**Radio-controlled drilling rig for dimension stone**

**Who needs it and why**
- An integrator equips a granite quarry where blocks are split off along rows of closely spaced holes. Crews now drill by hand, in dust, close to the bench edge.
- The operator must be able to place the drill and run it from a safe distance.
- Volume: 40 a year.

**Drilling**
- Holes of 38 mm, 2 m deep in one pass, without adding steel.
- Vertical holes from floor level, up to 4.7 m from the machine's centre.
- Vertical holes in a bench top 1.4 m above the floor, up to 3.3 m from the centre.
- Leaning and level holes as well.
- At least 5 kN of feed in vertical holes, everywhere in reach.

**Moving and standing**
- Passes a 1.9 m gap between blocks.
- Travels at 2 km/h and climbs 15° ramps.
- Stands at full reach on floors that slope by up to 8°.
- No more than 5 t dry, because the site crane lifts it between levels.

**Must fit**
- The quarry's drill steels: 22 mm hexagon, 2,600 mm long, R22 threads, with 38 mm bits.
- The crane's four 3.25 t shackles, under a spreader. The same shackles lash it to a lorry.
- Flushing air at 8 bar, made on board. Electrics at 24 V. There is no mains supply at the face.

**Environment and safety**
- Outdoors all year, in stone dust, slurry and rough handling.
- Dust is caught at the hole and kept out of the air.
- Emergency stops to EN ISO 13850, for the operator and for anyone beside the body or changing steels.

**Service**
- Wear parts are changed on site with hand tools. Standard spares wherever possible.

**Design reasoning**

**From the hole back to the machine**

I start at the bit, because the steel's length is given. A 2,600 mm steel and 2 m of hole need a little over 2 m of feed. I take a 2,750 mm beam. A 330 mm carriage on it travels 2,420 mm, and at the bottom of its stroke the bit is 2,250 mm below the foot.

A feed cylinder pinned between mast and carriage would be at least 4.3 m long when extended by 2 m, which the beam can't hold. I use a chain instead. A 14-tooth sprocket of 25.4 mm pitch has a radius of 57 mm, so a 400 Nm motor gives 400 / 0.057 = 7 kN.

The beam is an aluminium extrusion, because every kilogram here hangs some 5 m out. The same section in steel would weigh nearly three times as much. Stainless bars clipped on its rails take the wear, and acetal-lined shoes run on them.

Air must lift the cuttings. The gap round the steel is 1,134 - 427 = 707 mm², so 1.3 m³/min rises at about 30 m/s. A hydraulic screw compressor delivers that at 8 bar.

**Reaching floor and bench**

A single telescoping boom with 0.8 m of stroke, sized for 4.7 m, could drill the floor only from about 3.9 m outward. I split the boom at a knee. The lower boom is 1,221 mm between pivots and the outer one 2,050 to 2,850 mm. Lying forward, they put the drill line 0.75 + 1.19 + 2.84 + 0.52 = 5.3 m from the centre. With the lower boom raised, the mast comes in to about 3.1 m over the floor. At 3.7 m the foot can stand 1.57 m up, on a bench.

The price is one more joint and its cylinder. I also add a swing joint at the nose, so that the boom can follow a row without slewing the body, and tilt, roll and mast slide at the wrist.

I estimate mast and drill at 245 kg, wrist and cradle at 130 kg, and outer and inner boom at 170 kg. At full reach:

- Lift needs about 22 kNm. Its 100 mm cylinder gives 141 kN at 180 bar on a 0.45 m lever, so 63 kNm there and 40 kNm at its weakest end.
- Knee needs 245 x 3.36 + 130 x 3.1 + 170 x 1.6 = 1,500 kgm, or 14.7 kNm. The 90 mm cylinder gives 21 kNm there and 19 kNm at the other end.
- Tilt takes the feed's reaction, 7 kN x 0.52 m = 3.6 kNm, against 4 kNm at least. With the mast level, its weight can add about 2 kNm, so the feed there must stay under 4 kN.
- Roll takes 7 kN x 0.177 m = 1.2 kNm from the drill's offset, and up to about 2 kNm from the mast's weight when that lies level across. The worm drive gives 4 kNm and holds by itself.
- Slew on an 8° slope needs under 4 kNm. The motor's 1.5 kNm times 80/16 teeth is 7.5 kNm, which port reliefs cap at 5 kNm.
- Swing needs about 3 kNm on that slope and has 3.6 kNm at least under the same cap, instead of 5.7 kNm.
- The telescope pulls 18 kN and the mast slide, which lifts by pulling, 23 kN. Both exceed the weight they move.

The inner boom is a 110 x 8 tube in a 140 x 8 one. At the mouth it carries about 7.5 kNm, which is 77 MPa. The pads are then 377 mm apart, so a front pad carries 7.5 / 0.377 + 4 = 24 kN, or 3.6 MPa. I make the front pads of bronze and the rear ones of acetal.

**Tracks, nose and slewing ring**

Wheels would sink in slurry and rock about on rubble, so I take rubber tracks. They are 350 mm wide at a gauge of 1,250 mm. Two 4.5 kNm drives on a 208 mm pitch radius pull 43 kN. With fluids on board, a 15° ramp needs 11.4 kN, or 12.7 kN with 0.5 t of ballast, plus about 4 kN of rolling drag.

The ring has a 700 mm outside diameter. Two nose webs run right across it and carry the swing joint's hub. Swung aside, the boom twists the nose, so I close it into a box with plates in front and behind.

**Power, dust and stopping**

A 45 cm³ pump at 2,600 rpm gives 117 L/min, which is 35 kW at 180 bar. With a smaller gear pump for the fans, that sets the diesel at 45 kW. With losses of a tenth the two could take 49 kW, so the load while drilling must be worked out, and the pump's torque limited if need be. Electric drive fails for want of mains at the face.

Dust is drawn from a rubber skirt round the hole to four filter cartridges. Air pulses clean them, and the dust drops out through a sleeve that the suction holds shut.

Four stop buttons and the transmitter's own act through a two-channel safety relay. It cuts valve power and fuel. Spring brakes, counterbalance valves and the roll's worm then hold the axes.

**Making 40 a year**

Castings would need patterns for every joint, so the structure is laser-cut plate and sawn hollow section, welded. S355 goes where the load is high, and S690 into the boom's head. This asks for flat contours and mostly square cuts. Both ring seats are milled after welding, and pivot bores are reamed in line. Hubs and pins are turned, and the pins are induction-hardened 42CrMo4. Housing sheets are 3 mm, cut and folded.

I buy engine, pumps, valves, cylinders, drives, ring, tracks, rollers and rock drill.

**Hoses, assembly and service**

Lines to the tracks pass a six-way swivel. The wrist's six lines run between bulkhead unions, so a damaged length can be changed alone. The arch over the knee needs 880 mm when the knee is folded. Pressure can shorten a hose by 4%, so 900 mm would fall 16 mm short. I make it 940 mm, which leaves 902 mm, and its clips must not creep.

The undercarriage comes first, then ring and deck. The power unit is mounted on the open deck, and the housing is lowered over it. Post, booms and wrist follow on pins with bolted keepers, then cradle and mast are bolted on. Hatches open on valves, compressor and starter. The centraliser's two halves swing aside with one bolt out of each, so the bit passes.

**Check against the brief**

- 38 mm holes, 2 m deep: met, 2.25 m. At the bottom of the stroke the drill's shank clears the centraliser by only 5 mm, so the feed must end sooner.
- Reach from the floor, 4.7 m: met, 5.3 m.
- Bench top, 1.4 m at 3.3 m: met, 1.57 m at 3.7 m.
- Leaning and level holes: angles met by tilt of -35° to +90° and roll of ±180°. In level holes ahead, the tilt cylinder keeps the feed under 4 kN. To the side the rig would push itself over, so the controller cuts the feed to an estimated 1.2 kN at full reach. Those holes will be slow, and trials must show whether the hammer runs soundly at so little feed. If the controller fails, a tilt switch on the deck cuts valve power through the safety relay as soon as a track lifts. The transmitter zeroes it at each hole and mutes it for travel and slewing, because on a slope its reading changes as the deck turns. Trials must set its angle.
- 5 kN of feed: to be tested. I expect stability to allow 5.5 kN at full reach across the tracks.
- 1.9 m gap: met, about 1.68 m from the dust fan's case to the wrist's hose loop, with the boom straight ahead.
- 2 km/h: met, 2.7 km/h after losses of about 7%, with 117 L/min shared by two motors of about 33 cm³.
- 15° ramp: pull met; stability to be tested.
- 8° slope at full reach: missed so far. I estimate a limit of 10°. That is too close to tipping, so the undercarriage needs ballast, to be worked out within the 0.5 t left to 5 t with hoses and fluids.
- 5 t dry: to be weighed before the ballast is fixed. I estimate 4.2 t, or 4.5 t with hoses and fluids, and full ballast brings that to 5 t.
- Drill steels, 24 V and 8 bar: met by the 2,600 mm H22 steel with R22 ends, two 12 V batteries in series and the 8 bar compressor.
- Shackles: met. If two eyes carry everything, fluids included, each takes about 2.3 t, or 2.5 t with full ballast, of 3.25 t allowed. The lashing lugs have the same 32 mm eyes.
- Dust, radio range and emergency stops: to be tested. No button is within arm's reach of anyone at the dust bin, so the risk assessment must settle whether a fifth goes there.
- Outdoors all year: cold starts, sealing and clogging of the radiator to be tested.
- Site service: met for shoe liners and centraliser jaws. Missed for the pivot bushes: each sits 45 mm deep in its hub, and the fork leaves only 7 mm beside that, so the boom must hang from the crane while the joint is parted. The bushes are pressed in, so a screw puller must come with the rig; it isn't in the model yet. At 25 MPa on 8,500 mm² and a friction of 0.15, a bush takes 32 kN, or 32 x 0.2 x 20 = 130 Nm on an M20 screw. Missed for the rear pads too, because the inner boom must be drawn out; I ask the buyer whether a workshop change will do for both. Tracks, chain and filters are standard spares; bushes, pads, liners and jaws aren't.

If the slew stalled uncapped while the foot is planted, I estimate 300 MPa in the boom's head, close to S355's yield. The swing can push harder still, so port reliefs cap both at 5 kNm. That holds the head to about 240 MPa at full reach and still beats the slope, with 3.6 kNm at the swing's weakest end. With the mast in at 3.1 m, the foot's lever about the swing joint halves from 4.4 to 2.2 m and the stress doubles to 480 MPa, so the head's plates are of S690. That doesn't help their welds against fatigue, which must still be worked out.

Two weak spots remain. The tilt cylinder's base pin is worked hard in bending, and its failure would drop the mast. At 30 mm its stress would be (35 / 30)³ = 1.6 times as high, so I make it 35 mm, with the cylinder's eye bored to suit. It still needs a stall test. The fuel tank holds about 50 L, and at full power the engine burns 45 x 0.25 / 0.84 = 13 L/h, so it lasts under four hours. The buyer must say whether that is enough; otherwise the tank must grow.

The model that follows doesn't have the ballast yet. It must be in it before release.

design.py (build123d, millimetres) builds the pieces and their assembly, and ends with product, the parts list, where each made piece names the folder of its shop programs. Its other words: bodies: what moves as one, the first standing still; joins: how the copies of a body hold; joints: a tree, each at 0 in the pose drawn; stops: copies that meet at the end of a range; loops: pins that close a linkage; couples: gears, screws, belts and cables; cables: drawn only; order: each copy with the way it comes from, and how far; show: about six seconds of the product at work; digs: goes into the ground; yearly: how many are made in a year; spec: the ratings, loads, sizes and flows of such a product; drives: what moves each axis; tools: tool points with their payload. Part 1 of 8:

FILE: design.py
"""Tracked quarry drilling rig: a radio-controlled crawler with a two-part boom, a chain feed and a top hammer."""

import math

from build123d import *


# ---------------------------------------------------------------- sizes: fits and fasteners
CLEAR = {3: 3.4, 6: 6.6, 8: 9, 10: 11, 12: 13.5, 16: 17.5, 20: 22}  # ISO 273 medium
PITCH = {3: 0.5, 4: 0.7, 6: 1, 8: 1.25, 10: 1.5, 12: 1.75, 16: 2, 20: 2.5}  # ISO 261 coarse
HEX_HEAD = {6: (10, 4), 8: (13, 5.3), 10: (16, 6.4), 12: (18, 7.5), 16: (24, 10), 20: (30, 12.5)}  # ISO 4017
RUN, PRESS, PILOT_PLAY, WELD_GAP, EDGE = 0.08, 0.09, 0.1, 0.4, 1  # running play, interference, play of a pilot and of a welded seat, lead-in
CLOSE_IN = 0.06  # what a bronze bush's bore loses when it is pressed in
SLEEVE_STRETCH, SKIRT_STRETCH, BAND_BITE = 1.2, 3.4, 0.12  # of a rubber cuff on its pipe, and the share of its wall that the band squeezes
CLINCH_HOLE, LOCK_WASHER_T, GROMMET_HOLE, GROMMET_BORE = 8.7, 2.5, 60, 49.4
PLATE = 15  # lugs, webs and boom sides
SKIN, SKIN_R = 3, 4  # covers and their inside bend radius

# ---------------------------------------------------------------- sizes: undercarriage
GAUGE, TRACK_W, TRACK_LINKS = 1250, 350, 43
WHEEL_R, CARCASS, CLEAT, TRACK_CHANNEL, TRACK_LINK_D = 198, 27, 20, 34, 17.6
AXLE_Z = WHEEL_R + CARCASS + CLEAT
SPROCKET_X, IDLER_X, CARRIER_X, CARRIER_Z = -860, 830, -40, 405
WHEEL_T, SPROCKET_TEETH, TOOTH_H, TOOTH_ROOT, TOOTH_TIP = 25, 12, 22, 84, 54
HUB_D, HUB_PCD, DRIVE_PILOT, DRIVE_PCD, DRIVE_BOLTS = 220, 256, 190, 235, 12  # final drive's faces
ROLLER_D, ROLLER_L, ROLLER_WAIST, ROLLER_TREAD = 140, 190, 80, 51
ROLLER_AXLE_L, AXLE_SHIM_T = 196, 2  # shims of 0.5 to 4 take up the weldment's tolerance at both ends of an axle
ROLLER_XS = [-500 + 340 * k for k in range(4)]
ROLLER_Z = CARCASS + CLEAT + ROLLER_D / 2
AXLE_D, AXLE_TAP = 35, 34
SEAL_D, SEAL_L, SEAL_PLAY = 64, 12, 0.05  # the collars that carry the face seals of rollers and idlers
FRAME_X, FRAME_Z, FRAME_GAP, FRAME_T, FRAME_R = (-625, 930), (85, 320), 200, 10, 12
FRAME_W = FRAME_GAP + 2 * FRAME_T
FORK_X, FORK_GAPS, IDLER_SLOT, IDLER_SLOT_X = 595, (40, 90), (115, 56), IDLER_X - 8  # the idler's way through the frame's top, and its retainers' through the sides
IDLER_RAIL, IDLER_RAIL_X, IDLER_RAIL_GAP = (30, 20), (560, 915), 90  # flat bars on which the yoke's legs slide
BULKHEAD_XS, BULKHEAD_Z, BULKHEAD_T = (-605, 120), 200, 12
IDLER_HUB_D, IDLER_HUB_L, IDLER_SLEEVE_D, IDLER_WINDOW, IDLER_WINDOW_PCD = 90, 136, 50, 70, 250
YOKE_REACH, YOKE_H, YOKE_GAP, YOKE_T, CROSSHEAD_T, RECOIL_BOLTS = 215, IDLER_RAIL_GAP - 2, 146, 25, 20, 90
YOKE_W = YOKE_GAP + 2 * YOKE_T
RETAINER_D, RETAINER_T, RECOIL_NOSE = 50, 6, 30
MOTOR_BOX_R, MOTOR_BOX_TAIL, MOTOR_BOX_W, MOTOR_BOX_LIP, MOTOR_WINDOW = 155, 20, 90, 8, 270  # the final drive's housing
MOTOR_PLATE_T, MOTOR_BOX_T = 20, 10
GREASE_VALVE_X = 250
FRAME_COVERS = [(-520, 225), (GREASE_VALVE_X, AXLE_Z), (690, AXLE_Z)]
FRAME_COVER, FRAME_COVER_T, FRAME_COVER_BOLTS, FRAME_WINDOW = (140, 100), 6, (112, 64), (84, 76)
CROSS_BEAM, CROSS_BEAM_WALL, CROSS_BEAM_X, CROSS_BEAM_Z = (150, 100), 10, 250, 240
CROSS_BEAM_L = GAUGE - FRAME_W
BASE_SIZE, BASE_T, BASE_Z = (620, 700), 25, CROSS_BEAM_Z + CROSS_BEAM[1] / 2
LASHING_LUG, LASHING_EYE, LASHING_Y = [(0, -28, 0), (50, 0, 38), (0, 28, 0)], (50, 0), 310  # on the cross beams, for the lorry's chains
DRUM_D, DRUM_T, SEAT_Z, SEAT_T, SEAT_D, SEAT_BORE = 500, 15, 544, 25, 610, 450
SEAT_PILOT, RING_PAD_T, FACING = 510, 20, 3  # both seats of the slewing ring are faced after welding, up to a pilot
CLAMPING_PCD, CLAMPING_HOLES = 480, 6  # by which a plate is held down while it is milled
RING_MODULE, RING_TEETH, PINION_TEETH, RING_D, RING_RACE = 6, 80, 16, 700, 598
INNER_PCD, OUTER_PCD, SWIVEL_PCD, SWIVEL_D, SWIVEL_FLATS = 550, 650, 130, 100, 80
PINION_Y = -RING_MODULE * (RING_TEETH - PINION_TEETH) / 2
SLEW_PILOT, SLEW_PCD = 130, 170
WRENCH_HOLE, WRENCH_ANGLE = 36, 210  # slewing brings each bolt of the inner ring under it
HAND_HOLE, HAND_HOLE_Y, BELLY_COVER, BELLY_BOLTS, BELLY_T = (250, 100), 150, (320, 130), 290, 6  # to the swivel's lower ports
TRAVEL_HOSE_X, TRAVEL_HOSE_NOTCH = -90, 48

# ---------------------------------------------------------------- sizes: deck and housing
DECK_Z, DECK_T = 680, 25
NOSE_X, RIDGE_X, TAIL_X, HALF_W = -770, -30, 1705, 450
SKIRT_Z, NOSE_Z, ROOF_Z = 735, 1240, 1560
DECK_HALF, DECK_TAIL, REAR_SILL_X = HALF_W - SKIN, TAIL_X + 8, 1670
SILL, SILL_WALL, SILL_X = (50, 100), 8, (-750, 1685)
SILL_SHIM, SILL_SHIM_T, SILL_SHIM_Z = (36, 36), 3, 731  # the housing goes on with this play a side, then shims of 1 to 6 fill it at the screws
SILL_Y = HALF_W - SKIN - SILL_SHIM_T - SILL[0] / 2
EYE_T, EYE_D, CRANE_EYE, CRANE_EYE_YS = 20, 32, (60, -30), (SILL_Y, 300)  # for shackles of 3.25 t, at the deck's front and rear
CRANE_LUG = [(-130, 0, 0), (-130, -25, 0), (*CRANE_EYE, 45), (10, 0, 0)]
SILL_BOLT_XS, SILL_BOLT_Z = (-690, -290, 1050, 1640), 755
EDGE_R, EDGE_FLANGE, COVER_HALF, TROUGH_HALF, ROOF_SEAM_X = 12, 48, 432, 250, 5
TROUGH_PATH = [(-745, 1075), (ROOF_SEAM_X + SKIN, 1380), (ROOF_SEAM_X + SKIN, ROOF_Z - SKIN)]
TROUGH_LOCK = (-410, 1335)
KING_X, KING_Z = -870, (720, 1080)
WEB_GAP = 160
WEB = [(NOSE_X, DECK_Z), (345, DECK_Z), (345, 695), (20, 860, 150), (-300, 860, 250), (-590, 1055, 40), (NOSE_X, 1055)]  # spans the whole slewing ring
KEEL_Y, KEEL_T, KEEL = 220, 20, [(340, 0), (400, -100, 20), (1300, -100, 200), (1690, -40, 10), (1690, 0)]  # stiffens the tail
NOSE_PLATE_T, NOSE_PLATE_ZS, NOSE_PLATE_L, NOSE_PLATE_R = 20, (750, 1035), 270, 72
NOSE_FRONT_X, NOSE_BULKHEAD_X, NOSE_VENT, NOSE_VENT_ZS = NOSE_X + 6, KING_X + NOSE_PLATE_L, 16, (705, 790)  # these two and the back close the nose to a box
NOSE_BACK, NOSE_BACK_T = [(NOSE_BULKHEAD_X + PLATE, 1025), (-320, 845), (-320, DECK_Z)], 10
SWING_Z, SWING_LEVER, SWING_BASE, WEB_TIE_X = 800, 200, (-160, 185), (-240, -85)
UPRIGHT, UPRIGHT_WALL, UPRIGHT_Y, UPRIGHT_Z, CAP_T = 80, 5, -400, (480, 1190), 5
DOOR_X, DOOR_Z, DOOR_GAP = (111, 1020), (748, 1510), 1
DOORWAY = ((135, 996), (850, 1485))
SLOT_GRID, SLOT_PITCH, SLOT_SIZE, SLOT_CENTRE = (7, 6), (92, 53), (70, 9), (506, 1160)
MESH_AT, MESH_SIZE, MESH_T, MESH_PITCH, MESH_HOLE, MESH_RIM = (889, 1195), (110, 420), 2, 26, 19, 12
LATCH_AT, LATCH_CUTOUT, LATCH_DEEP, LATCH_SCREWS, HINGE_XS = (547, 930), (90, 124), 28, 112, (260, 870)
HINGE_Y, HINGE_Z = -HALF_W - 11, DOOR_Z[1] + 8
STAY_X, STAY_Z, STAY_BRACKET_H, STAY_LUG_H, STAY_FOOT, STAY_BRACKET_T = 955, HINGE_Z - 105, 45, 14, 34, 12  # the door's gas spring
DOOR_RIB_XS, DOOR_RIB_Z, DOOR_RIB_T, DOOR_RAIL, DOOR_RAIL_WALL = (152, 979), (870, 1470), 12, 30, 2  # the frame inside the door
DOOR_BUFFERS, BUFFER_HOLE, BUFFER_SQUEEZE = [(200, 800), (900, 800)], 8, 0.3
SIDE_HATCH_Z, SIDE_HATCH_SCREWS = (822, 1513), [(x, z) for x in (200, 565, 930) for z in (836, 1499)]
TROUGH_WAY, TROUGH_HATCH, TROUGH_SCREWS = (520, 400), (576, 440), (548, 300)
KEYHOLE_D, KEYHOLE_L, HANDLE_SIZE, SIDE_HANDLES = 12, 14, (120, 40, 10), [(315, 1400), (815, 1400)]  # hatches hang on their loosened upper screws
RADIATOR_WAY, FILLER_WAY = ((-370, 370), (1165, 1520)), ((1060, 1440), (1150, 1370))  # in the rear wall and in the right one
FLUSHING_VALVE_AT, FLUSHING_VALVE_BOLTS = (1085, 1470), 60  # inside the right wall
LIFTING_POINTS = [(x, y) for x in (170, 1640) for y in (-230, 230)]  # for the unscrewed housing alone: eye bolts take the place of their plugs
LIFTING_NUT_D, LIFTING_NUT_H = 40, 11
PANEL = [(-203, 737, 4), (105, 737, 4), (105, 1500, 4), (-59, 1500, 20), (-203, 1406, 20)]
PANEL_WINDOW = [(-168, 880, 12), (72, 880, 12), (72, 1460, 12), (-50, 1460, 12), (-168, 1390, 12)]
PANEL_SCREWS = [*((x, z) for x in (-187, 89) for z in (800, 1080, 1380)), (20, 1480)]
GAUGES = [(-105, 1375 - 90 * k) for k in range(3)] + [(18, 1375 - 90 * k) for k in range(2)]
*KNOBS, KEY_AT = [(-110, 1112 - 65 * k) for k in range(3)]
SWITCHES = [(18, 1195 - 65 * k) for k in range(4)]
METER_AT, METER_CUTOUT, GAUGE_HOLE = (-45, 930), (46, 23), 64
STOP_AT, NOSE_STOP_Z, STOP_HOLE = (20, 1330), 1150, 22.3  # on the right wall, and on both corners of the nose, the left one within reach of the panel
AERIAL_AT, AERIAL_L, AERIAL_OUT, AERIAL_HOLE = (50, 1490), 340, 28, 16.5  # on the right wall
AIR_UNIT_AT, AIR_UNIT_BOLTS, AIR_UNIT_PORTS, AIR_UNIT_DEEP = (1565, 1130), 120, (-70, 0, 70), 70  # outside the right wall: inlet, dry branch, oiled outlet
COWL_X, COWL_BASE, COWL_TOP, COWL_H, COWL_Y = 880, 320, 230, 330, (-200, 380)
HOOD_X, HOOD_W, HOOD_H, HOOD_Y = 1515, 160, 200, (-190, 425)
FOOT_W, FOOT_PITCH = 28, 440  # feet of cowl and hood
EXHAUST_AT, EXHAUST_D, EXHAUST_WALL, EXHAUST_RISE, EXHAUST_R, EXHAUST_TURN = (680, -320), 45, 2, 170, 80, 65
COLLAR_D, COLLAR_H, COLLAR_FLANGE_D, COLLAR_FLANGE, COLLAR_PCD = 100, 55, 140, 6, 120
PIPE_D, PIPE_WALL, PIPE_R, CLAMP_HALF, CLAMP_BOLTS, CLAMP_PLATE_T = 50, 1.5, 100, 32, 72, 3
AIR_PIPE_X, AIR_PIPE_Y, AIR_PIPE_Z, AIR_CLAMP_Y = 1115, (-320, 520), (1400, 1830), 90
NIPPLE_THREAD, NIPPLE_BORE, NIPPLE_L = 33.2, 24, 50  # ISO 228 G1, at both ends of the air pipe
SILL_PIPE_X, SILL_PIPE_Y, SILL_PIPE_Z, SILL_PIPE_TOP = (-875, 1105), -510, 705, (880, 1100)
SILL_CLAMP_XS, SILL_BRACKET, SILL_BRACKET_T = (-595, 975), (25, 52), 10
COOLER_X, COOLER_W, COOLER_Z, COOLER_DEEP, COOLER_T = 1370, 440, (1400, 2030), 90, 4
COOLER_WINDOW, COOLER_RIM, COOLER_ZS, COOLER_KNOB_AT, COOLER_LEDGE = (350, 190), 28, (1675, 1905), (1950, 45), 25

# ---------------------------------------------------------------- sizes: power unit
ENGINE_AT, MOUNT_XS, MOUNT_Y, MOUNT_H = (390, 0, 930), (490, 930), 235, 40
SILENCER_AT, SILENCER_X, SILENCER_D, LAGGING = (-217, 400), (170, 470), 150, 25  # from the engine's origin, as are the next two lines
OIL_SWITCH_AT, OIL_SWITCH_THREAD, COOLANT_SENDER_AT, COOLANT_SENDER_THREAD, SENDER_STUD = (210, -145, 40), (10, 1), (580, 0, 345), (14, 1.5), 10
THROTTLE_AT, THROTTLE_BOLTS, STARTER_Y = (390, 215, 185), 84, 165
RADIATOR_X, RADIATOR_FEET, RADIATOR_SIZE, RADIATOR_FANS, RADIATOR_NECK = 1545, (90, 816), (780, 404), (-195, 195), (113, 300)  # on the tank, against the rear wall
NECK_THREAD, NECK_H, NECK_HOLE, CAP_GRIP = (40, 3), 45, 54, 14  # the radiator is filled from outside, behind the outlet hood
TANK_X, TANK_SIZE, TANK_H, TANK_PLATE, TANK_LID, TANK_SPLIT, TANK_R = 1338, (544, 770), 440, 6, 10, 140, 6
TANK_FEET, TANK_GAP, OIL_PORTS, FUEL_PORT = (580, 560), 25, [(-215, -200), (-200, 40)], (-200, 310)
SUCTION_AT, FUEL_OUTLET, SIGHT_GLASSES, OIL_SENDER_AT = (-334, 65), (330, 50), [(-320, 370), (310, 370)], (-320, 240)  # in the tank's front
TANK_DRAINS, SUMP_DRAIN, DRAIN_HOLE = [(200, -130), (200, 300)], (860, 0), 70
CLEAN_OUTS, CLEAN_OUT_D, CLEAN_OUT_PCD, CLEAN_OUT_COVER = [(-40, -170), (-40, 275)], 130, 165, 190
BAFFLE_Y, BAFFLE, DIP_TUBE = -60, (420, 330), (38, 360)
PORT_THREAD, PORT_D, PORT_L = (42, 2), 52, 22
SUCTION_THREAD, SUCTION_D, SUCTION_L, SUCTION_BORE, SUCTION_VALVE_L = (60, 2), 72, 30, 50, 110  # ISO 6149, M60 x 2
COMPRESSOR_AT, COMPRESSOR_FEET = (145, 262), (370, 200)
VALVE_SECTION, WORK_PORTS, VALVE_BANKS = 40, (-40, -12), {10: (-505, -290), 5: (-560, 328)}
LIMITER_AT, LIMITER_BOLTS, LIMITER_H, LIMITER_GRID, LIMITER_TOPS = (-540, -160), 116, 70, (48, 34), (70, 25, 55, 25)
TILT_SWITCH_AT = (-190, 330)  # on the deck, between the drill's valves and the compressor
HEADER_AT, HEADER_D, HEADER_L, HEADER_Z, HEADER_BOLTS = (-38, -345), 160, 270, 100, 300  # the filters' air tank, on the oil lid
HEADER_PORTS, HEADER_LEAN = (-90, 35, 100), 20
STAND_X, STAND_Y, STAND_W, STAND_FLANGE, STAND_H, STAND_T, STAND_R = 252, -150, 250, 55, 820, 6, 6
STAND_FOOT_T, STAND_FOOT_RIM, STAND_BOLT_GAP, STAND_BOLT_Y = 12, 5, 170, -34
BATTERY, BATTERY_XS, BATTERY_Y = (242, 175, 190), (266, 710), 305  # EN 50342-2 L2, one inside the door and one inside the side hatch
BATTERY_BOLTS, STRAP_Y, STRAP_W, STRAP_FOOT = 286, -45, 30, 38
POLE_GAP, POLE_Y, POLE_H, POLE_STUD, FUSE_H = 190, 55, 8, 11, 30
BOX_Z, BOX, BOX_BOLTS, CONTROLLER_Z, UNIT_BOLTS = 1080, (180, 150, 60), 204, 1290, 190
RECEIVER_Z, SAFETY_Z, SMALL_UNIT_BOLTS, ISOLATOR_Z, ISOLATOR_BOLTS = 1190, 1360, 130, 1440, 90
BOARD, BOARD_HOLES, BOARD_T, BOARD_LIFT = (140, 100), (130, 90), 2, 11
TERMINALS = {name: 13.5 * k - 56 for k, name in enumerate(("Outputs", "Run solenoid", "Channel 2", "Channel 1", "Logic", "Key", "Fan command", "Fans", "Battery"))}
TERMINAL_Y, TERMINAL_PITCH = 42, 5.08
GLAND_XS, GLAND_H = [20 * k - 70 for k in range(8)], 22

# ---------------------------------------------------------------- sizes: dust collector
BIN_X, BIN_W, BIN_DEEP, BIN_Z = 1405, 300, 337, (800, 1554)
INLET_W, INLET_TOP = 195, 1487
CHUTE_SHELF, CHUTE_H, CHUTE_SLOT = 90, 200, (300, 90)
BIN_HATCH, BIN_HATCH_WAY, BIN_HATCH_SCREWS, BIN_HATCH_Z = (290, 460), (200, 360), (256, 420), 296
BIN_BACK_X, BIN_BOLTS = (1030, 1595), [(x, z) for x in (1044, 1578) for z in (850, 1250)]
HOPPER_TOP, HOPPER_MOUTH, HOPPER_H, SPOUT_D, SPOUT_L, SLEEVE_WALL = 290, 110, 190, 76, 45, 3
FILTER_D, FILTER_GRID, FILTER_Z, FILTER_PLATE_T = 110, (140, 160), 1450, 6
BIN_FLANGE, BIN_FLANGE_T, BIN_FLANGE_BOLTS = (370, 360), 8, (338, 328)
SCROLL_R, SCROLL_H, SCROLL_PLATE, SCROLL_MOUTH, SCROLL_REACH = 200, 65, 8, 130, 310
SCROLL_AT, SCROLL_PCD, SCROLL_EYE, FAN_PILOT, FAN_PCD = (10, -25), 360, 150, 50, 82
SCROLL_POST_D, SCROLL_POST_TAP, SENSE_HOLES, SENSE_D = 20, 18, [(135, 143), (121, 153)], 10
BLOW_Z, BLOW_D, BLOW_WALL, BLOW_L, NOZZLE_D, PULSE_TURNS = 1505, 27, 2, 255, 10, (0, -30)  # a blow tube lies over each pair of filters
BLOW_THREAD, BLOW_STUD, BLOW_NIPPLE_L, BLOW_HOLE, PULSE_INLET = (26.4, 1.814), 20, 18, 29, (45, 42)  # ISO 228 G3/4
FAN_SHAFT, FAN_SEAT, FAN_HUB = 18, -14, 30

# ---------------------------------------------------------------- sizes: boom; x forward and y up from each link's own pivot
PIVOT_D, PIVOT_SEAT, PIVOT_HUB_D, KING_HUB_D = 50, 60, 90, 110
PIVOT_BUSH_L, PIVOT_FLANGE_D, PIVOT_FLANGE = 45, 76, 4.75
PIVOT_SHIM, PIVOT_SHIM_T, FORK_ROOM = (80, 50.5), 2, 7  # from a hub to its fork; shims of 0.5 to 4, chosen at assembly, leave 0.25 of play a side
BIG_PIN, SMALL_PIN, PIN_NOSE, KEEPER_BITE, KEEPER_PLAY = 40, 30, 14, 5, 0.2
KEEPER, KEEPER_T, KEEPER_HOLES = (25, 60), 6, [(14, -20), (14, 20)]
GREASE_WAY, GREASE_DEEP, GREASE_GROOVE, NIPPLE_TAP, PIN_TAIL, LUG_GAP = 7, 70, (4, 1), 8, 2, 44
LIFT_AT, LIFT_BASE = (-120, 1465), (230, 1180)
POST_GAP, POST_T, POST_EAR_T, POST_FRONT = 120, 20, 25, 185
POST_Z = (KING_Z[0] - FORK_ROOM - POST_EAR_T, KING_Z[1] + FORK_ROOM + POST_EAR_T)
PIVOT_HUB_L = POST_GAP + 2 * POST_T
# A plate's contour runs anticlockwise round circles (x, y, radius); a negative radius is a hollow corner.
POST_SIDE = [(65, POST_Z[0], 0), (POST_FRONT, POST_Z[0], 0), (POST_FRONT + 60, 965, -60), (235, 1085, 50), (235, 1325, 60), (65, 1475, -90),
             (*LIFT_AT, 66), (-60, KING_Z[1] + FORK_ROOM, 0), (65, KING_Z[1] + FORK_ROOM, 0)]
SWING_ARM = [(-180, POST_GAP / 2 + POST_T, 0), (-70, POST_GAP / 2 + POST_T, 0), (0, SWING_LEVER, 38)]
KNEE_AT, LIFT_ROD, KNEE_BASE, BOOM_GAP = (250, 1195), (180, 885), (325, 895), PIVOT_HUB_L + 2 * FORK_ROOM
BOOM_SIDE = [(0, 0, 68), (215, 12, 18), (237, 190, -80), (240, 640, -100), (*KNEE_BASE, 52), (375, 1030, -80), (*KNEE_AT, 80), (95, 660, 120), (-30, 190, -60)]
BOOM_BACK = [(135, 1092), (-17, 667), (38, 184), (-28, 70)]
BOOM_FRONT = [(46, 186), (149, 198), (132, 645), (96, 936)]  # its foot is folded back and its head runs out on the back, which closes the box
BOOM_SKIN, BOOM_SKIN_R, BOOM_DRAIN_D, BOOM_DRAIN_AT = 8, 20, 12, 25
BOOM_RISE = 10.5
OUTER, INNER, TUBE_WALL, OUTER_U, INNER_U = 140, 110, 8, (70, 1420), (330, 1765)
INNER_MITRE = 45  # the tube's floor ends early and lets the tilt cylinder swing
ROOT_T, ROOT_CHEEK = 10, [(0, 0, 68), (320, -38, 12), (290, 0, -20), (320, 38, 12)]
MOUTH, MOUTH_T, MOUTH_LIP = 180, 25, 6  # the collar lies over the front pads and backs the tube's walls
KNEE_ROD, KNEE_LUG_GAP, KNEE_LUG_FOOT = (1218, -187), 78, 320
TELE_V, TELE_BASE_U, TELE_ROD_U = 135, 342, 1760
PAD, PAD_T, PAD_SCREWS, FRONT_PAD_U, REAR_PAD_U = (110, 60), 6.5, 60, 1372, 395
FRONT_PAD, PAD_DOWELS, PAD_DOWEL_HOLE, PAD_PLAY = (90, 76), [(0, y) for y in (-24, 24)], 10.5, 0.2
FRONT_PAD_T = (OUTER - INNER) / 2 - TUBE_WALL - PAD_PLAY
TILT_AT, TILT_BASE, TILT_BASE_PIN, TILT_CRANK, TILT_LEAN = (2250, 100), (1690, -15), 35, 135, 12
CHEEK_T = 12
CHEEK = [(1640, -42, 10), (1665, -90, 0), (2000, -30, 60), (*TILT_AT, 62), (2030, 206, -120), (1825, 86, 0), (1785, 42, 0), (1640, 32, 10)]
HEAD_COVER_L, HEAD_COVER_T, HEAD_COVER_AT, HEAD_COVER_LEAN = 235, 10, (1826, 50), 6  # it carries on from the tube's roof
HEAD_FLOOR_L, HEAD_FLOOR_AT = 338, (1672, -87)  # it reaches back under the tube's floor
HEAD_FLOOR_SLOT, HEAD_FLOOR_SLOT_U, HEAD_FLOOR_MOUTH = (66, 34), 1750, (50, 80)
FACE_X, FACE_T, FACE, ROLL_DROP, TILT_HUB_D, TILT_HUB_L = 140, 20, 280, 37, 82, INNER - 2 * FORK_ROOM
TILT_ROD = (-TILT_CRANK * math.sin(math.radians(TILT_LEAN)), -TILT_CRANK * math.cos(math.radians(TILT_LEAN)))
TILT_EAR = [(FACE_X, -170, 0), (FACE_X, 95, 0), (0, 0, 62), (*TILT_ROD, 40)]
ROLL_DEEP, ROLL_PCD, SPACER_D, SPACER_BORE, SPACER_L, SPACER_PCD, ROLL_SPIGOT = 140, 220, 170, 80, 88, 130, 4
UNION_PITCH, UNION_LIFT, UNION_H, UNION_END = 40, 25, 82, 62  # a 22 spanner passes between the nuts
MAST_UNION_PITCH, MAST_UNION_LIFT, MAST_UNION_H = 50, 27, 102  # and a 32 spanner between the hammer's
UNION_WAYS, MAST_UNION_WAYS = ([(pitch * column, lift + pitch * row) for row in (0, 1) for column in (-1, 0, 1)] for pitch, lift in ((UNION_PITCH, UNION_LIFT), (MAST_UNION_PITCH, MAST_UNION_LIFT)))
UNION_12L, UNION_15L, UNION_18L = (10, 14, 25), (12, 19, 31), (15, 22, 37)  # ISO 8434-1: bore, neck, and nut across its corners
AIR_UNION_BOLTS, AIR_UNION_H = 84, 52
OUTER_UNIONS, INNER_UNION, LOWER_UNION = (640, 1190), (1960, 10), (90, 800, -15)

# ---------------------------------------------------------------- sizes: mast; origin in the middle of the feed beam's lower end
BEAM_Z, BEAM_L, BEAM_CORE, BEAM_WALL, RAIL_W, RAIL_T, BEAM_PORT = 1970, 2750, 110, 7, 150, 12, 38
SHOE_X, SHOE_Y, SHOE_L, SHOE_BOLTS, SHOE_BOLT_X, LINER, LINER_PLAY = (60, 103), (41, 95), 100, 60, 91, 5, 0.25
SLIDE_BAR_T, SLIDE_BAR_LEG, SLIDE_BAR_GRIP = 0.8, 16, 0.05
CRADLE_X, CRADLE_Z, BACK_T, RIB_T = 118, (-385, 525), 12, 10
CRADLE_BACK = 145
CRADLE_SIDE = [(CRADLE_BACK, CRADLE_Z[0], 10), (CRADLE_BACK, CRADLE_Z[1], 10), (20, CRADLE_Z[1], 20), (-100, 90, 60), (-100, -90, 60), (-50, CRADLE_Z[0], 20)]
CRADLE_RIB_ZS, SLIDE_X, SLIDE_OUT, SLIDE_LUG_H = (-90, 300), 35, 150, 45
STATION_AT, STATION, STATION_H, STATION_BOLTS = (-30, 100), 68, 53, 88  # an emergency stop on the cradle's back, where steels are handled
END_FLANGE, END_FLANGE_T, END_GAP, END_SIDE_T, END_SIDE_Y = (170, 150), 12, 110, 10, (-90, 66)
HEAD_H, HEAD_PLATE, HEAD_PLATE_T, FOOT_H, FOOT_PLATE_T = 180, (170, 190), 15, 148, 25
CHAIN_PITCH, CHAIN_TEETH, CHAIN_SPAN, CHAIN_Y, IDLER_DROP = 25.4, 14, 115, -25, 66  # ISO 606 16B-1
CHAIN_R = CHAIN_PITCH / 2 / math.sin(math.pi / CHAIN_TEETH)
FEED_Z = CHAIN_SPAN * CHAIN_PITCH - IDLER_DROP
TAKE_UP, TAKE_UP_BLOCK, TAKE_UP_T, JACK_L = (2, -25), 40, 12, 80  # the idler's way up and down
IDLER_SLEEVE_L = END_GAP - 2 * AXLE_SHIM_T
JACK_X = END_GAP / 2 + END_SIDE_T + TAKE_UP_T / 2
FEED_PILOT, FEED_BOLTS, FEED_SHAFT = 70, (84, 84), 32
DRILL_Y, DRILL_Z, DRILL_FOOT, DRILL_BOLTS, CARRIAGE, CARRIAGE_T = -177, 1695, 180, (132, 110), (216, 330), 12
ANCHOR_SEATS, ROLLER_SEAT = 5, 16.4
GUIDE_D, GUIDE_H, GUIDE_ROOM, GUIDE_ROOF, GUIDE_FLANGE_D, GUIDE_FLANGE, GUIDE_PCD = 130, 90, 100, 22, 166, 10, 148
GUIDE_BORE, GUIDE_SEAT, GUIDE_PLATE_R = 27, 60, 112
JAW_D, JAW_T, JAW_SLIT, JAW_PCD = 114, 25, 1, 86
ROD_THREAD, ROD_HEX, ROD_L, BIT_L = (22, 12.7), 22.2, 2600, 100
SHANK_OUT, ROD_TOP, BIT_GRIP, FLUSH_Z, FLUSH_PORT_X, DRILL_PORTS = 25, 30, 40, 50, -75, (-88, 410)
CUP_D, CUP_WALL, CUP_L, SKIRT_D, SKIRT_H, SKIRT_GRIP, SKIRT_WALL = 152, 4, 105, 200, 135, 30, 8
SPIKE_D, SPIKE_L, SPIKE_TIP, SPIKE_Y = 60, 210, 16, -10
SENSOR_D, SENSOR_H, SENSOR_NECK, SENSOR_NECK_H, SENSOR_FLANGE_D, SENSOR_FLANGE, SENSOR_PCD = 120, 170, 84, 105, 160, 10, 142
SENSOR_ROOF, LAMP_THREAD, SENSOR_GLAND, SENSOR_GLAND_Z = 20, (20, 1.5, 20), (16, 1.5), 40
HOSE_ARM_Z, HOSE_ARM, HOSE_ARM_T, HOSE_ARM_Y = 1560, (250, 70), 10, -35

# ---------------------------------------------------------------- sizes: cylinders as (bore, rod, tube, stroke, closed, piston, pin, base eye, rod eye, neck)
SWING_RAM = (63, 35, 73, 270, 575, 35, SMALL_PIN, LUG_GAP - 2, LUG_GAP - 2, 60)
LIFT_RAM = (100, 56, 115, 500, 715, 35, BIG_PIN, POST_GAP - 2, BOOM_GAP - 4, 45)
KNEE_RAM = (90, 50, 104, 520, 955, 35, BIG_PIN, BOOM_GAP - 4, KNEE_LUG_GAP - 2, 45)
TELE_RAM = (50, 35, 60, 800, 1218, 195, SMALL_PIN, LUG_GAP - 2, LUG_GAP - 2, 75)
TILT_RAM = (80, 40, 90, 255, 435, 30, SMALL_PIN, INNER - 2 * TUBE_WALL - 10, LUG_GAP - 2, 35)
SLIDE_RAM = (50, 30, 60, 700, 930, 30, SMALL_PIN, LUG_GAP - 2, LUG_GAP - 2, 55)


# ---------------------------------------------------------------- shapes that many pieces share
def outline(corners):
    """A face through corners (x, y) or (x, y, radius)."""
    points, arcs, ends = [Vector(c[0], c[1]) for c in corners], [], []
    for k, (corner, p) in enumerate(zip(corners, points)):
        r = corner[2] if len(corner) > 2 else 0
        back, on = (points[k - 1] - p).normalized(), (points[(k + 1) % len(points)] - p).normalized()
        half = math.radians(back.get_angle(on)) / 2
        reach = r / math.tan(half) if r else 0
        ends.append((p + back * reach, p + on * reach))
        if r:
            arcs.append(Edge.make_three_point_arc(ends[-1][0], p + (back + on).normalized() * (r / math.sin(half) - r), ends[-1][1]))
    lines = [Edge.make_line(a[1], b[0]) for a, b in zip(ends, ends[1:] + ends[:1]) if (a[1] - b[0]).length > 1e-6]
    face = Face(Wire(arcs + lines))
    return face if face.normal_at().Z > 0 else -face


def strip(path, t, r):
    """The section of bent sheet: path is the mould line of one face, the metal lies to its left, r is inside each bend."""
    points = [Vector(*p) for p in path]
    lefts = [(b - a).normalized().rotate(Axis.Z, 90) for a, b in zip(points, points[1:])]
    near, far = [], []
    for k, p in enumerate(points):
        a, b = lefts[max(k - 1, 0)], lefts[min(k, len(lefts) - 1)]
        q, turn = p + (a + b) * (t / (1 + a.dot(b))), a.cross(b).Z
        radii = (0, 0) if abs(turn) < 1e-9 else (r + t, r) if turn > 0 else (r, r + t)
        near.append((p.X, p.Y, radii[0]))
        far.append((q.X, q.Y, radii[1]))
    return outline(near + far[::-1])


def oblong(xs, ys, r=0):
    return outline([(xs[0], ys[0], r), (xs[1], ys[0], r), (xs[1], ys[1], r), (xs[0], ys[1], r)])


def span(size, middle=0):
    return middle - size / 2, middle + size / 2


def grid(dx, dy, x=0, y=0):
    return [(u, v) for u in span(dx, x) for v in span(dy, y)]


def pair(dx, x=0, y=0):
    return [(u, y) for u in span(dx, x)]


def ring(pcd, count, start=0, x=0, y=0):
    angles = [math.radians(start + 360 * k / count) for k in range(count)]
    return [(x + pcd / 2 * math.cos(a), y + pcd / 2 * math.sin(a)) for a in angles]


def holes(d, points):
    """Round holes in the sketch at hand."""
    with Locations(*points):
        Circle(d / 2, mode=Mode.SUBTRACT)


def pierce(d, points, plane, depth):
    """Round holes in the part at hand, from plane down to depth."""
    with Locations(*[plane.location * Pos(x, y, -depth / 2) for x, y in points]):
        Cylinder(d / 2, depth, mode=Mode.SUBTRACT)


def keeper_holes(at, d, angle):
    return [(at[0] + p.X, at[1] + p.Y) for p in (Vector(d / 2 - KEEPER_BITE + x, y).rotate(Axis.Z, angle) for x, y in KEEPER_HOLES)]


def pin_eye(at, d, angle):
    """A pin's bore and the two M8 holes of its keeper, which lies toward angle."""
    holes(d, [at])
    holes(8, keeper_holes(at, d, angle))


def flange(a, b, t, r, height):
    """A flange that is bent up along the edge a-b of a sheet, which lies left of that edge on z = 0."""
    a, b = Vector(*a), Vector(*b)
    way = (b - a).normalized()
    section = Plane(a, x_dir=way.rotate(Axis.Z, -90), z_dir=-way) * strip([(-1, 0), (r + t, 0), (r + t, height)], t, r)
    extrude(section, (b - a).length, dir=way)


def turn(profile, mode=Mode.ADD):
    """Revolves corners (radius, z) about z."""
    revolve(Plane.XZ * outline(profile), Axis.Z, mode=mode)


def sleeve(outside, bore, length, lead=EDGE):
    """The corners of a bush or hub about z = 0, with a lead-in at all four edges."""
    r, s, z = outside / 2, bore / 2, length / 2
    return [(s + lead, -z), (r - lead, -z), (r, lead - z), (r, z - lead), (r - lead, z), (s + lead, z), (s, z - lead), (s, lead - z)]


def box_section(w, h, wall):
    """EN 10219 hollow section."""
    return oblong(span(w), span(h), 2 * wall) - oblong(span(w - 2 * wall), span(h - 2 * wall), wall)


def shim(d, bore, t):
    with BuildPart() as washer:
        with BuildSketch():
            Circle(d / 2)
            holes(bore, [(0, 0)])
        extrude(amount=t)
    return washer.part


def block(xs, ys, zs, r=0, mode=Mode.ADD):
    extrude(Plane.XY.offset(zs[0]) * oblong(xs, ys, r), zs[1] - zs[0], mode=mode)


def barrel(d, a, b, mode=Mode.ADD):
    """A cylinder from point a to point b."""
    a, b = Vector(*a), Vector(*b)
    with Locations(Plane((a + b) / 2, z_dir=b - a).location):
        Cylinder(d / 2, (b - a).length, mode=mode)


def bent_tube(corners, d, wall, r):
    with BuildPart() as tube:
        with BuildLine():
            path = FilletPolyline(*corners, radius=r)
        with BuildSketch(Plane(corners[0], z_dir=Vector(*corners[1]) - Vector(*corners[0]))):
            Circle(d / 2)
            Circle(d / 2 - wall, mode=Mode.SUBTRACT)
        sweep(path=path)
    return tube.part


def belt_line(wheels, lift):
    """The edges of a loop that runs anticlockwise round wheels (x, y, radius), lift outside them."""
    hops = list(zip(wheels, wheels[1:] + wheels[:1]))
    normals = [math.atan2(b[1] - a[1], b[0] - a[0]) - math.acos((a[2] - b[2]) / math.dist(a[:2], b[:2])) for a, b in hops]
    edges = []
    for k, (a, b) in enumerate(hops):
        start, wrap = normals[k], (normals[(k + 1) % len(hops)] - normals[k]) % math.tau - math.tau * (b[2] < 0)
        on = [Vector(w[0] + (w[2] + lift) * math.cos(t), w[1] + (w[2] + lift) * math.sin(t)) for w, t in ((a, start), (b, start), (b, start + wrap / 2), (b, start + wrap))]
        edges.append(Edge.make_line(*on[:2]))
        if b[2]:
            edges.append(Edge.make_three_point_arc(*on[1:]))
    return edges


def contour(circles):
    return Face(Wire(belt_line(circles, 0)))


def stations(edges, count, phase=0):
    """Evenly spaced places along a loop: x along it, y inward."""
    step, places = sum(e.length for e in edges) / count, []
    for k in range(count):
        run = (k + phase) * step
        for edge in edges:
            if run <= edge.length:
                way = edge % (run / edge.length)
                places.append(Location(edge @ (run / edge.length), (0, 0, math.degrees(math.atan2(way.Y, way.X)))))
                break
            run -= edge.length
    return places


def gear(module, teeth, root, tip, thicker):
    """A face with 20 degree involute teeth, the first along x."""
    pitch, pressure = module * teeth / 2, math.radians(20)
    base = pitch * math.cos(pressure)

    def flank(r, k, side):
        roll = math.acos(min(base / r, 1))
        half = (math.pi * module / 2 + thicker) / (2 * pitch) + math.tan(pressure) - pressure - math.tan(roll) + roll
        return Vector(r, 0).rotate(Axis.Z, 360 * k / teeth + side * math.degrees(half))

    edges = []
    for k in range(teeth):
        edges += [Edge.make_three_point_arc(*(flank(r, k, -1) for r in (root, pitch, tip))), Edge.make_line(flank(tip, k, -1), flank(tip, k, 1)),
                  Edge.make_three_point_arc(*(flank(r, k, 1) for r in (tip, pitch, root))), Edge.make_line(flank(root, k, 1), flank(root, k + 1, -1))]
    return Face(Wire(edges))


# ---------------------------------------------------------------- standard parts
def make_bolt(d, length):
    """ISO 4017."""
    flats, height = HEX_HEAD[d]
    with BuildPart() as bolt:
        with BuildSketch():
            RegularPolygon(flats / 2, 6, major_radius=False)
        extrude(amount=height)
        turn([(0, 0), (0, -length), (d / 2 - 0.6, -length), (d / 2, 0.6 - length), (d / 2, 0)])
    return bolt.part


def make_button_screw(d, length):
    """ISO 7380."""
    r, height = 0.875 * d, 0.55 * d
    with BuildPart() as screw:
        turn([(0, -length), (d / 2, -length), (d / 2, 0), (r, 0), (r, 0.4 * height), (0.45 * r, height), (0, height)])
        with BuildSketch(Plane.XY.offset(height)):
            RegularPolygon(d / 3, 6, major_radius=False)
        extrude(amount=-0.6 * height, mode=Mode.SUBTRACT)
    return screw.part


def make_sunk_screw(d, length):
    """ISO 10642."""
    with BuildPart() as screw:
        turn([(0, -length), (d / 2, -length), (d / 2, -0.62 * d), (1.12 * d, 0), (0, 0)])
    return screw.part


def make_set_screw(d, length):
    """ISO 4026."""
    with BuildPart() as screw:
        barrel(d, (0, 0, 0), (0, 0, -length))
    return screw.part


def make_nut(d, height):
    """ISO 4032, ISO 4035 and ISO 7040."""
    with BuildPart() as nut:
        with BuildSketch():
            RegularPolygon(HEX_HEAD[d][0] / 2, 6, major_radius=False)
            holes(d, [(0, 0)])
        extrude(amount=height)
    return nut.part


def make_clinch_nut():
    """M6, pressed into sheet from behind."""
    with BuildPart() as nut:
        turn([(3, -0.9), (CLINCH_HOLE / 2, -0.9), (CLINCH_HOLE / 2, 0), (5.5, 0), (5.5, 4), (3, 4)])
    return nut.part


def make_lock_washer():
    """DIN 127 B, M12, pressed flat."""
    with BuildPart() as washer:
        turn([(6.1, 0), (10.55, 0), (10.55, LOCK_WASHER_T), (6.1, LOCK_WASHER_T)])
    return washer.part


def make_grommet():
    """The sheet's outer face lies on z = 0."""
    bore, hole, rim = GROMMET_BORE / 2, GROMMET_HOLE / 2, GROMMET_HOLE / 2 + 3
    with BuildPart() as grommet:
        turn([(bore, -SKIN - 2.2, 1), (rim, -SKIN - 2.2, 1), (rim, -SKIN), (hole, -SKIN), (hole, 0), (rim, 0), (rim, 2.2, 1), (bore, 2.2, 1)])
    return grommet.part


def make_cable_gland():
    with BuildPart() as gland:
        turn([(5, -8), (8, -8), (8, 0), (10.6, 0), (10.6, 20), (7.6, 25), (5, 25)])
    return gland.part


def make_ring_nut(d):
    with BuildPart() as nut:
        turn(sleeve(d + 10, d, 8, 0.5))
    return nut.part


def make_grease_nipple():
    """DIN 71412 A, M8 x 1."""
    with BuildPart() as nipple:
        turn([(0, -5), (4, -5), (4, 0), (5, 0), (5, 3), (2.2, 4), (2.2, 6), (3.25, 7.5), (2, 10), (0, 10)])
    return nipple.part


def ram_barrel(ram):
    """A welded cylinder with a cross tube: its pin lies along z at the origin, its rod points to +x, its G3/8 ports face y."""
    bore, rod, tube, stroke, _, piston, pin, eye, _, neck = ram
    floor = neck + 20
    gland = floor + piston + stroke
    with BuildPart() as body:
        barrel(tube, (neck, 0, 0), (gland + 40, 0, 0))
        barrel(tube - 8, (gland + 40, 0, 0), (gland + 46, 0, 0))
        barrel(2 * pin, (0, 0, -eye / 2), (0, 0, eye / 2))
        block((0, neck + 1), span(1.2 * pin), span(min(eye - 6, tube / 2)))
        for x in (floor + 15, gland - 10):
            barrel(22, (x, 0, 0), (x, tube / 2 + 4, 0))
        barrel(14, (neck + 10, 0, 0), (neck + 10, tube / 2 + 4, 0))  # the stroke sensor's socket
        barrel(bore, (floor, 0, 0), (gland, 0, 0), Mode.SUBTRACT)
        barrel(rod + 0.1, (gland, 0, 0), (gland + 46, 0, 0), Mode.SUBTRACT)
        barrel(pin + 0.1, (0, 0, -eye), (0, 0, eye), Mode.SUBTRACT)
    return body.part


def ram_rod(ram):
    """Piston, rod and eye: the eye's pin lies along z at the origin."""
    bore, rod, _, _, closed, piston, pin, _, eye, neck = ram
    tail = neck + 20 - closed
    with BuildPart() as body:
        barrel(bore - 0.1, (tail, 0, 0), (tail + piston, 0, 0))
        barrel(rod, (tail, 0, 0), (-pin / 2 - 4, 0, 0))
        barrel(2 * pin, (0, 0, -eye / 2), (0, 0, eye / 2))
        barrel(pin + 0.1, (0, 0, -eye), (0, 0, eye), Mode.SUBTRACT)
    return body.part


# ---------------------------------------------------------------- undercarriage
TRACK_WHEELS = [(SPROCKET_X, AXLE_Z, WHEEL_R), (IDLER_X, AXLE_Z, WHEEL_R), (CARRIER_X, CARRIER_Z, ROLLER_D / 2)]


def make_rubber_track():
    cleat = outline([(-17, 3), (-12, -CLEAT), (12, -CLEAT), (17, 3)])
    guide = outline([(-23, -3), (23, -3), (12, 28), (-12, 28)])
    pitch_line = belt_line(TRACK_WHEELS, 10)
    with BuildPart() as track:
        extrude(Face(Wire(belt_line(TRACK_WHEELS, CARCASS)), [Wire(belt_line(TRACK_WHEELS, 0))]), TRACK_W / 2, both=True)
        for side, phase in ((1, 0), (-1, 0.5)):
            extrude([p * Pos(0, 0, 8 * side) * cleat for p in stations(belt_line(TRACK_WHEELS, CARCASS), 2 * TRACK_LINKS, phase)], TRACK_W / 2 - 8, dir=(0, 0, side))
        extrude([p * Pos(0, 10, z) * guide for p in stations(pitch_line, TRACK_LINKS, 0.5) for z in (-40, 18)], 22)
        extrude(Face(Wire(belt_line(TRACK_WHEELS, CARCASS - 2))), TRACK_CHANNEL / 2, both=True, mode=Mode.SUBTRACT)
        with Locations(*[p * Pos(0, 1) for p in stations(pitch_line, TRACK_LINKS, 0.5)]):
            Cylinder(TRACK_LINK_D / 2, TRACK_CHANNEL + 6)  # the steel links that the sprocket drives
    return track.part


def make_frame_side():
    (front, rear), (low, high) = FRAME_X, FRAME_Z
    with BuildPart() as side:
        with BuildSketch():
            add(outline([(front, low), (rear - 200, low), (rear, low + 100), (rear, high), (front, high)]))
            holes(CLEAR[16], [(x, ROLLER_Z) for x in ROLLER_XS])
            with Locations((IDLER_SLOT_X, AXLE_Z)):
                SlotOverall(*IDLER_SLOT, mode=Mode.SUBTRACT)
        extrude(amount=FRAME_T / 2, both=True)
    return side.part


def make_frame_outer_side():
    """The middle window opens on the recoil unit's grease valve; slurry is washed out through the other two."""
    with BuildPart() as side:
        add(make_frame_side())
        with BuildSketch(), Locations(*FRAME_COVERS):
            RectangleRounded(*FRAME_WINDOW, 15)
        extrude(amount=FRAME_T / 2, both=True, mode=Mode.SUBTRACT)
        pierce(10, [p for at in FRAME_COVERS for p in grid(*FRAME_COVER_BOLTS, *at)], Plane.XY.offset(FRAME_T / 2), FRAME_T)
    return side.part


def make_frame_cover():
    with BuildPart() as cover:
        with BuildSketch():
            RectangleRounded(*FRAME_COVER, 10)
            holes(CLEAR[10], grid(*FRAME_COVER_BOLTS))
        extrude(amount=FRAME_COVER_T)
    return cover.part

def make_frame_top():
    """Its two prongs run on beside the idler and stiffen the sides against skid turns."""
    root, tip = (gap / 2 for gap in FORK_GAPS)
    with BuildPart() as top:
        with BuildSketch():
            add(oblong(FRAME_X, span(FRAME_GAP)))
            add(outline([(FORK_X, -root, root - 2), (FRAME_X[1], -tip), (FRAME_X[1], tip), (FORK_X, root, root - 2)]), mode=Mode.SUBTRACT)
        extrude(amount=-FRAME_T)
    return top.part


def make_idler_rail():
    with BuildPart() as rail:
        extrude(Plane.YZ.offset(IDLER_RAIL_X[0]) * oblong(span(IDLER_RAIL[0]), span(IDLER_RAIL[1])), IDLER_RAIL_X[1] - IDLER_RAIL_X[0])
    return rail.part


def make_frame_bulkhead():
    half, top, corner = FRAME_GAP / 2, FRAME_Z[1] - FRAME_T, FRAME_R + 4
    with BuildPart() as plate:
        with BuildSketch():
            add(outline([(-half, BULKHEAD_Z), (half, BULKHEAD_Z), (half, top - corner), (half - corner, top), (corner - half, top), (-half, top - corner)]))
            holes(RECOIL_NOSE + 0.6, [(0, AXLE_Z)])
        extrude(amount=BULKHEAD_T / 2, both=True)
    return plate.part


def motor_box_half(grow=0):
    """The upper half of the housing's contour, from the cross beam to the nose; the origin is the sprocket's axis."""
    r = MOTOR_BOX_R + grow
    side = r * math.tan(math.radians(22.5))
    return [(-CROSS_BEAM_X - CROSS_BEAM[0] / 2 - SPROCKET_X, MOTOR_BOX_TAIL + grow), (side, r), (-side, r), (-r, side), (-r, 0)]


def motor_box_face():
    tail, *corners, _ = motor_box_half(MOTOR_BOX_LIP)
    return outline([tail, *((x, y, 30) for x, y in corners), *((x, -y, 30) for x, y in corners[::-1]), (tail[0], -tail[1])])


def make_motor_plate():
    """With two shells and a cheek it makes a closed box that runs back to the cross beam."""
    with BuildPart() as plate:
        with BuildSketch():
            add(motor_box_face())
            holes(DRIVE_PILOT + PILOT_PLAY, [(0, 0)])
            holes(CLEAR[12], ring(DRIVE_PCD, DRIVE_BOLTS))
            holes(CLEAR[6], ring(DRIVE_PCD, CLAMPING_HOLES, 180 / DRIVE_BOLTS))
        extrude(amount=MOTOR_PLATE_T / 2, both=True)
    return plate.part


def make_motor_shell():
    with BuildPart() as shell:
        extrude(strip(motor_box_half(), MOTOR_BOX_T, FRAME_R), MOTOR_BOX_W / 2, both=True)
    return shell.part


def make_motor_cheek():
    with BuildPart() as cheek:
        with BuildSketch():
            add(motor_box_face())
            holes(MOTOR_WINDOW, [(0, 0)])  # for the hoses and the socket wrench
        extrude(amount=MOTOR_BOX_T / 2, both=True)
    return cheek.part


def make_carrier_bracket():
    half, rise = FRAME_W / 2, CARRIER_Z - FRAME_Z[1]
    with BuildPart() as bracket:
        extrude(Plane.YZ * strip([(-half, rise + 30), (-half, 0), (half, 0), (half, rise + 30)], FRAME_T, FRAME_R), 45, both=True)
        pierce(CLEAR[16], [(0, rise)], Plane.XZ.offset(half), FRAME_W)
    return bracket.part


def make_cross_beam():
    with BuildPart() as beam:
        extrude(box_section(*CROSS_BEAM, CROSS_BEAM_WALL), CROSS_BEAM_L / 2, both=True)
        pierce(10, [(0, 0)], Plane.XZ.offset(CROSS_BEAM[1] / 2), CROSS_BEAM_WALL)  # vent and drain
    return beam.part


def shackle_eye(circles, at):
    with BuildPart() as plate:
        with BuildSketch():
            add(contour(circles))
            holes(EYE_D, [at])
        extrude(amount=EYE_T / 2, both=True)
    return plate.part


def make_lashing_lug():
    return shackle_eye(LASHING_LUG, LASHING_EYE)


def make_base_plate():
    with BuildPart() as plate:
        with BuildSketch():
            RectangleRounded(*BASE_SIZE, 30)
            holes(10, ring(SWIVEL_PCD, 4, 45))
            with Locations(*[(0, y) for y in span(2 * HAND_HOLE_Y)]):
                SlotOverall(*HAND_HOLE, mode=Mode.SUBTRACT)
            holes(10, grid(BELLY_BOLTS, 2 * HAND_HOLE_Y))
        extrude(amount=BASE_T)
    return plate.part


def make_belly_cover():
    with BuildPart() as cover:
        with BuildSketch():
            RectangleRounded(*BELLY_COVER, 15)
            holes(CLEAR[10], pair(BELLY_BOLTS))
            with Locations((TRAVEL_HOSE_X, -BELLY_COVER[1] / 2)):
                SlotCenterToCenter(BELLY_COVER[1], TRAVEL_HOSE_NOTCH, rotation=90, mode=Mode.SUBTRACT)
        extrude(amount=BELLY_T / 2, both=True)
    return cover.part


def make_drum():
    with BuildPart() as drum:
        with BuildSketch():
            Circle(DRUM_D / 2)
            holes(DRUM_D - 2 * DRUM_T, [(0, 0)])
        extrude(amount=SEAT_Z - BASE_Z - BASE_T)
    return drum.part


def faced(pilot, outside, top):
    """The corners of what facing takes off a seat, outside its pilot."""
    return [(pilot / 2, top - FACING), (outside / 2, top - FACING), (outside / 2, top), (pilot / 2, top)]


def make_ring_seat():
    with BuildPart() as seat:
        with BuildSketch():
            Circle(SEAT_D / 2)
            holes(SEAT_BORE, [(0, 0)])
            holes(16, ring(INNER_PCD, 12))
            holes(CLEAR[6], ring(CLAMPING_PCD, CLAMPING_HOLES))
        extrude(amount=SEAT_T)
        turn(faced(SEAT_PILOT, SEAT_D, SEAT_T), Mode.SUBTRACT)
    return seat.part


def make_sprocket():
    with BuildPart() as sprocket:
        with BuildSketch():
            Circle(WHEEL_R)
            with PolarLocations(WHEEL_R, SPROCKET_TEETH):
                add(outline([(-8, -TOOTH_ROOT / 2), (TOOTH_H, -TOOTH_TIP / 2, 8), (TOOTH_H, TOOTH_TIP / 2, 8), (-8, TOOTH_ROOT / 2)]))
            holes(HUB_D + 0.6, [(0, 0)])
            holes(CLEAR[12], ring(HUB_PCD, 8))
        extrude(amount=WHEEL_T / 2, both=True)
    return sprocket.part


def sealed_core(length, d, bore=0, play=0):
    """The corners of the standing part of an oil-filled wheel, with a seal collar at each end."""
    collar, journal, end, shoulder = SEAL_D / 2 + play, d / 2 + play, length / 2, length / 2 - SEAL_L - play
    return [(bore / 2, -end), (collar, -end), (collar, -shoulder), (journal, -shoulder), (journal, shoulder), (collar, shoulder), (collar, end), (bore / 2, end)]


def make_roller():
    with BuildPart() as roller:
        turn(sleeve(ROLLER_D, AXLE_D, ROLLER_L))
        revolve(Plane.XZ * oblong((ROLLER_WAIST / 2, ROLLER_D), span(ROLLER_L - 2 * ROLLER_TREAD)), Axis.Z, mode=Mode.SUBTRACT)  # clears the track's guides
        turn(sealed_core(ROLLER_AXLE_L, AXLE_D, play=SEAL_PLAY), Mode.SUBTRACT)
    return roller.part


def make_roller_axle():
    with BuildPart() as shaft:
        turn(sealed_core(ROLLER_AXLE_L, AXLE_D))
        for end in (Plane.XY.offset(ROLLER_AXLE_L / 2), -Plane.XY.offset(-ROLLER_AXLE_L / 2)):
            pierce(16, [(0, 0)], end, AXLE_TAP)
    return shaft.part


def make_axle_shim():
    return shim(SEAL_D, CLEAR[16], AXLE_SHIM_T)


def make_idler_axle():
    """A little shorter than the yoke is wide, so that its retainers clamp both legs on the hub."""
    r, z = (AXLE_D - RUN) / 2, YOKE_W / 2 - WELD_GAP
    with BuildPart() as shaft:
        turn([(0, -z), (r - EDGE, -z), (r, EDGE - z), (r, z - EDGE), (r - EDGE, z), (0, z)])
        for end in (Plane.XY.offset(z), -Plane.XY.offset(-z)):
            pierce(16, [(0, 0)], end, AXLE_TAP)
    return shaft.part


def make_idler_disc():
    with BuildPart() as disc:
        with BuildSketch():
            Circle(WHEEL_R)
            holes(IDLER_WINDOW, ring(IDLER_WINDOW_PCD, 4, 45))
        extrude(amount=WHEEL_T / 2, both=True)
        turn(sleeve(IDLER_HUB_D, IDLER_SLEEVE_D, IDLER_HUB_L))
        turn(sealed_core(YOKE_GAP - WELD_GAP, IDLER_SLEEVE_D, play=SEAL_PLAY), Mode.SUBTRACT)
    return disc.part


def make_idler_hub():
    with BuildPart() as hub:
        turn(sealed_core(YOKE_GAP - WELD_GAP, IDLER_SLEEVE_D, AXLE_D))
    return hub.part
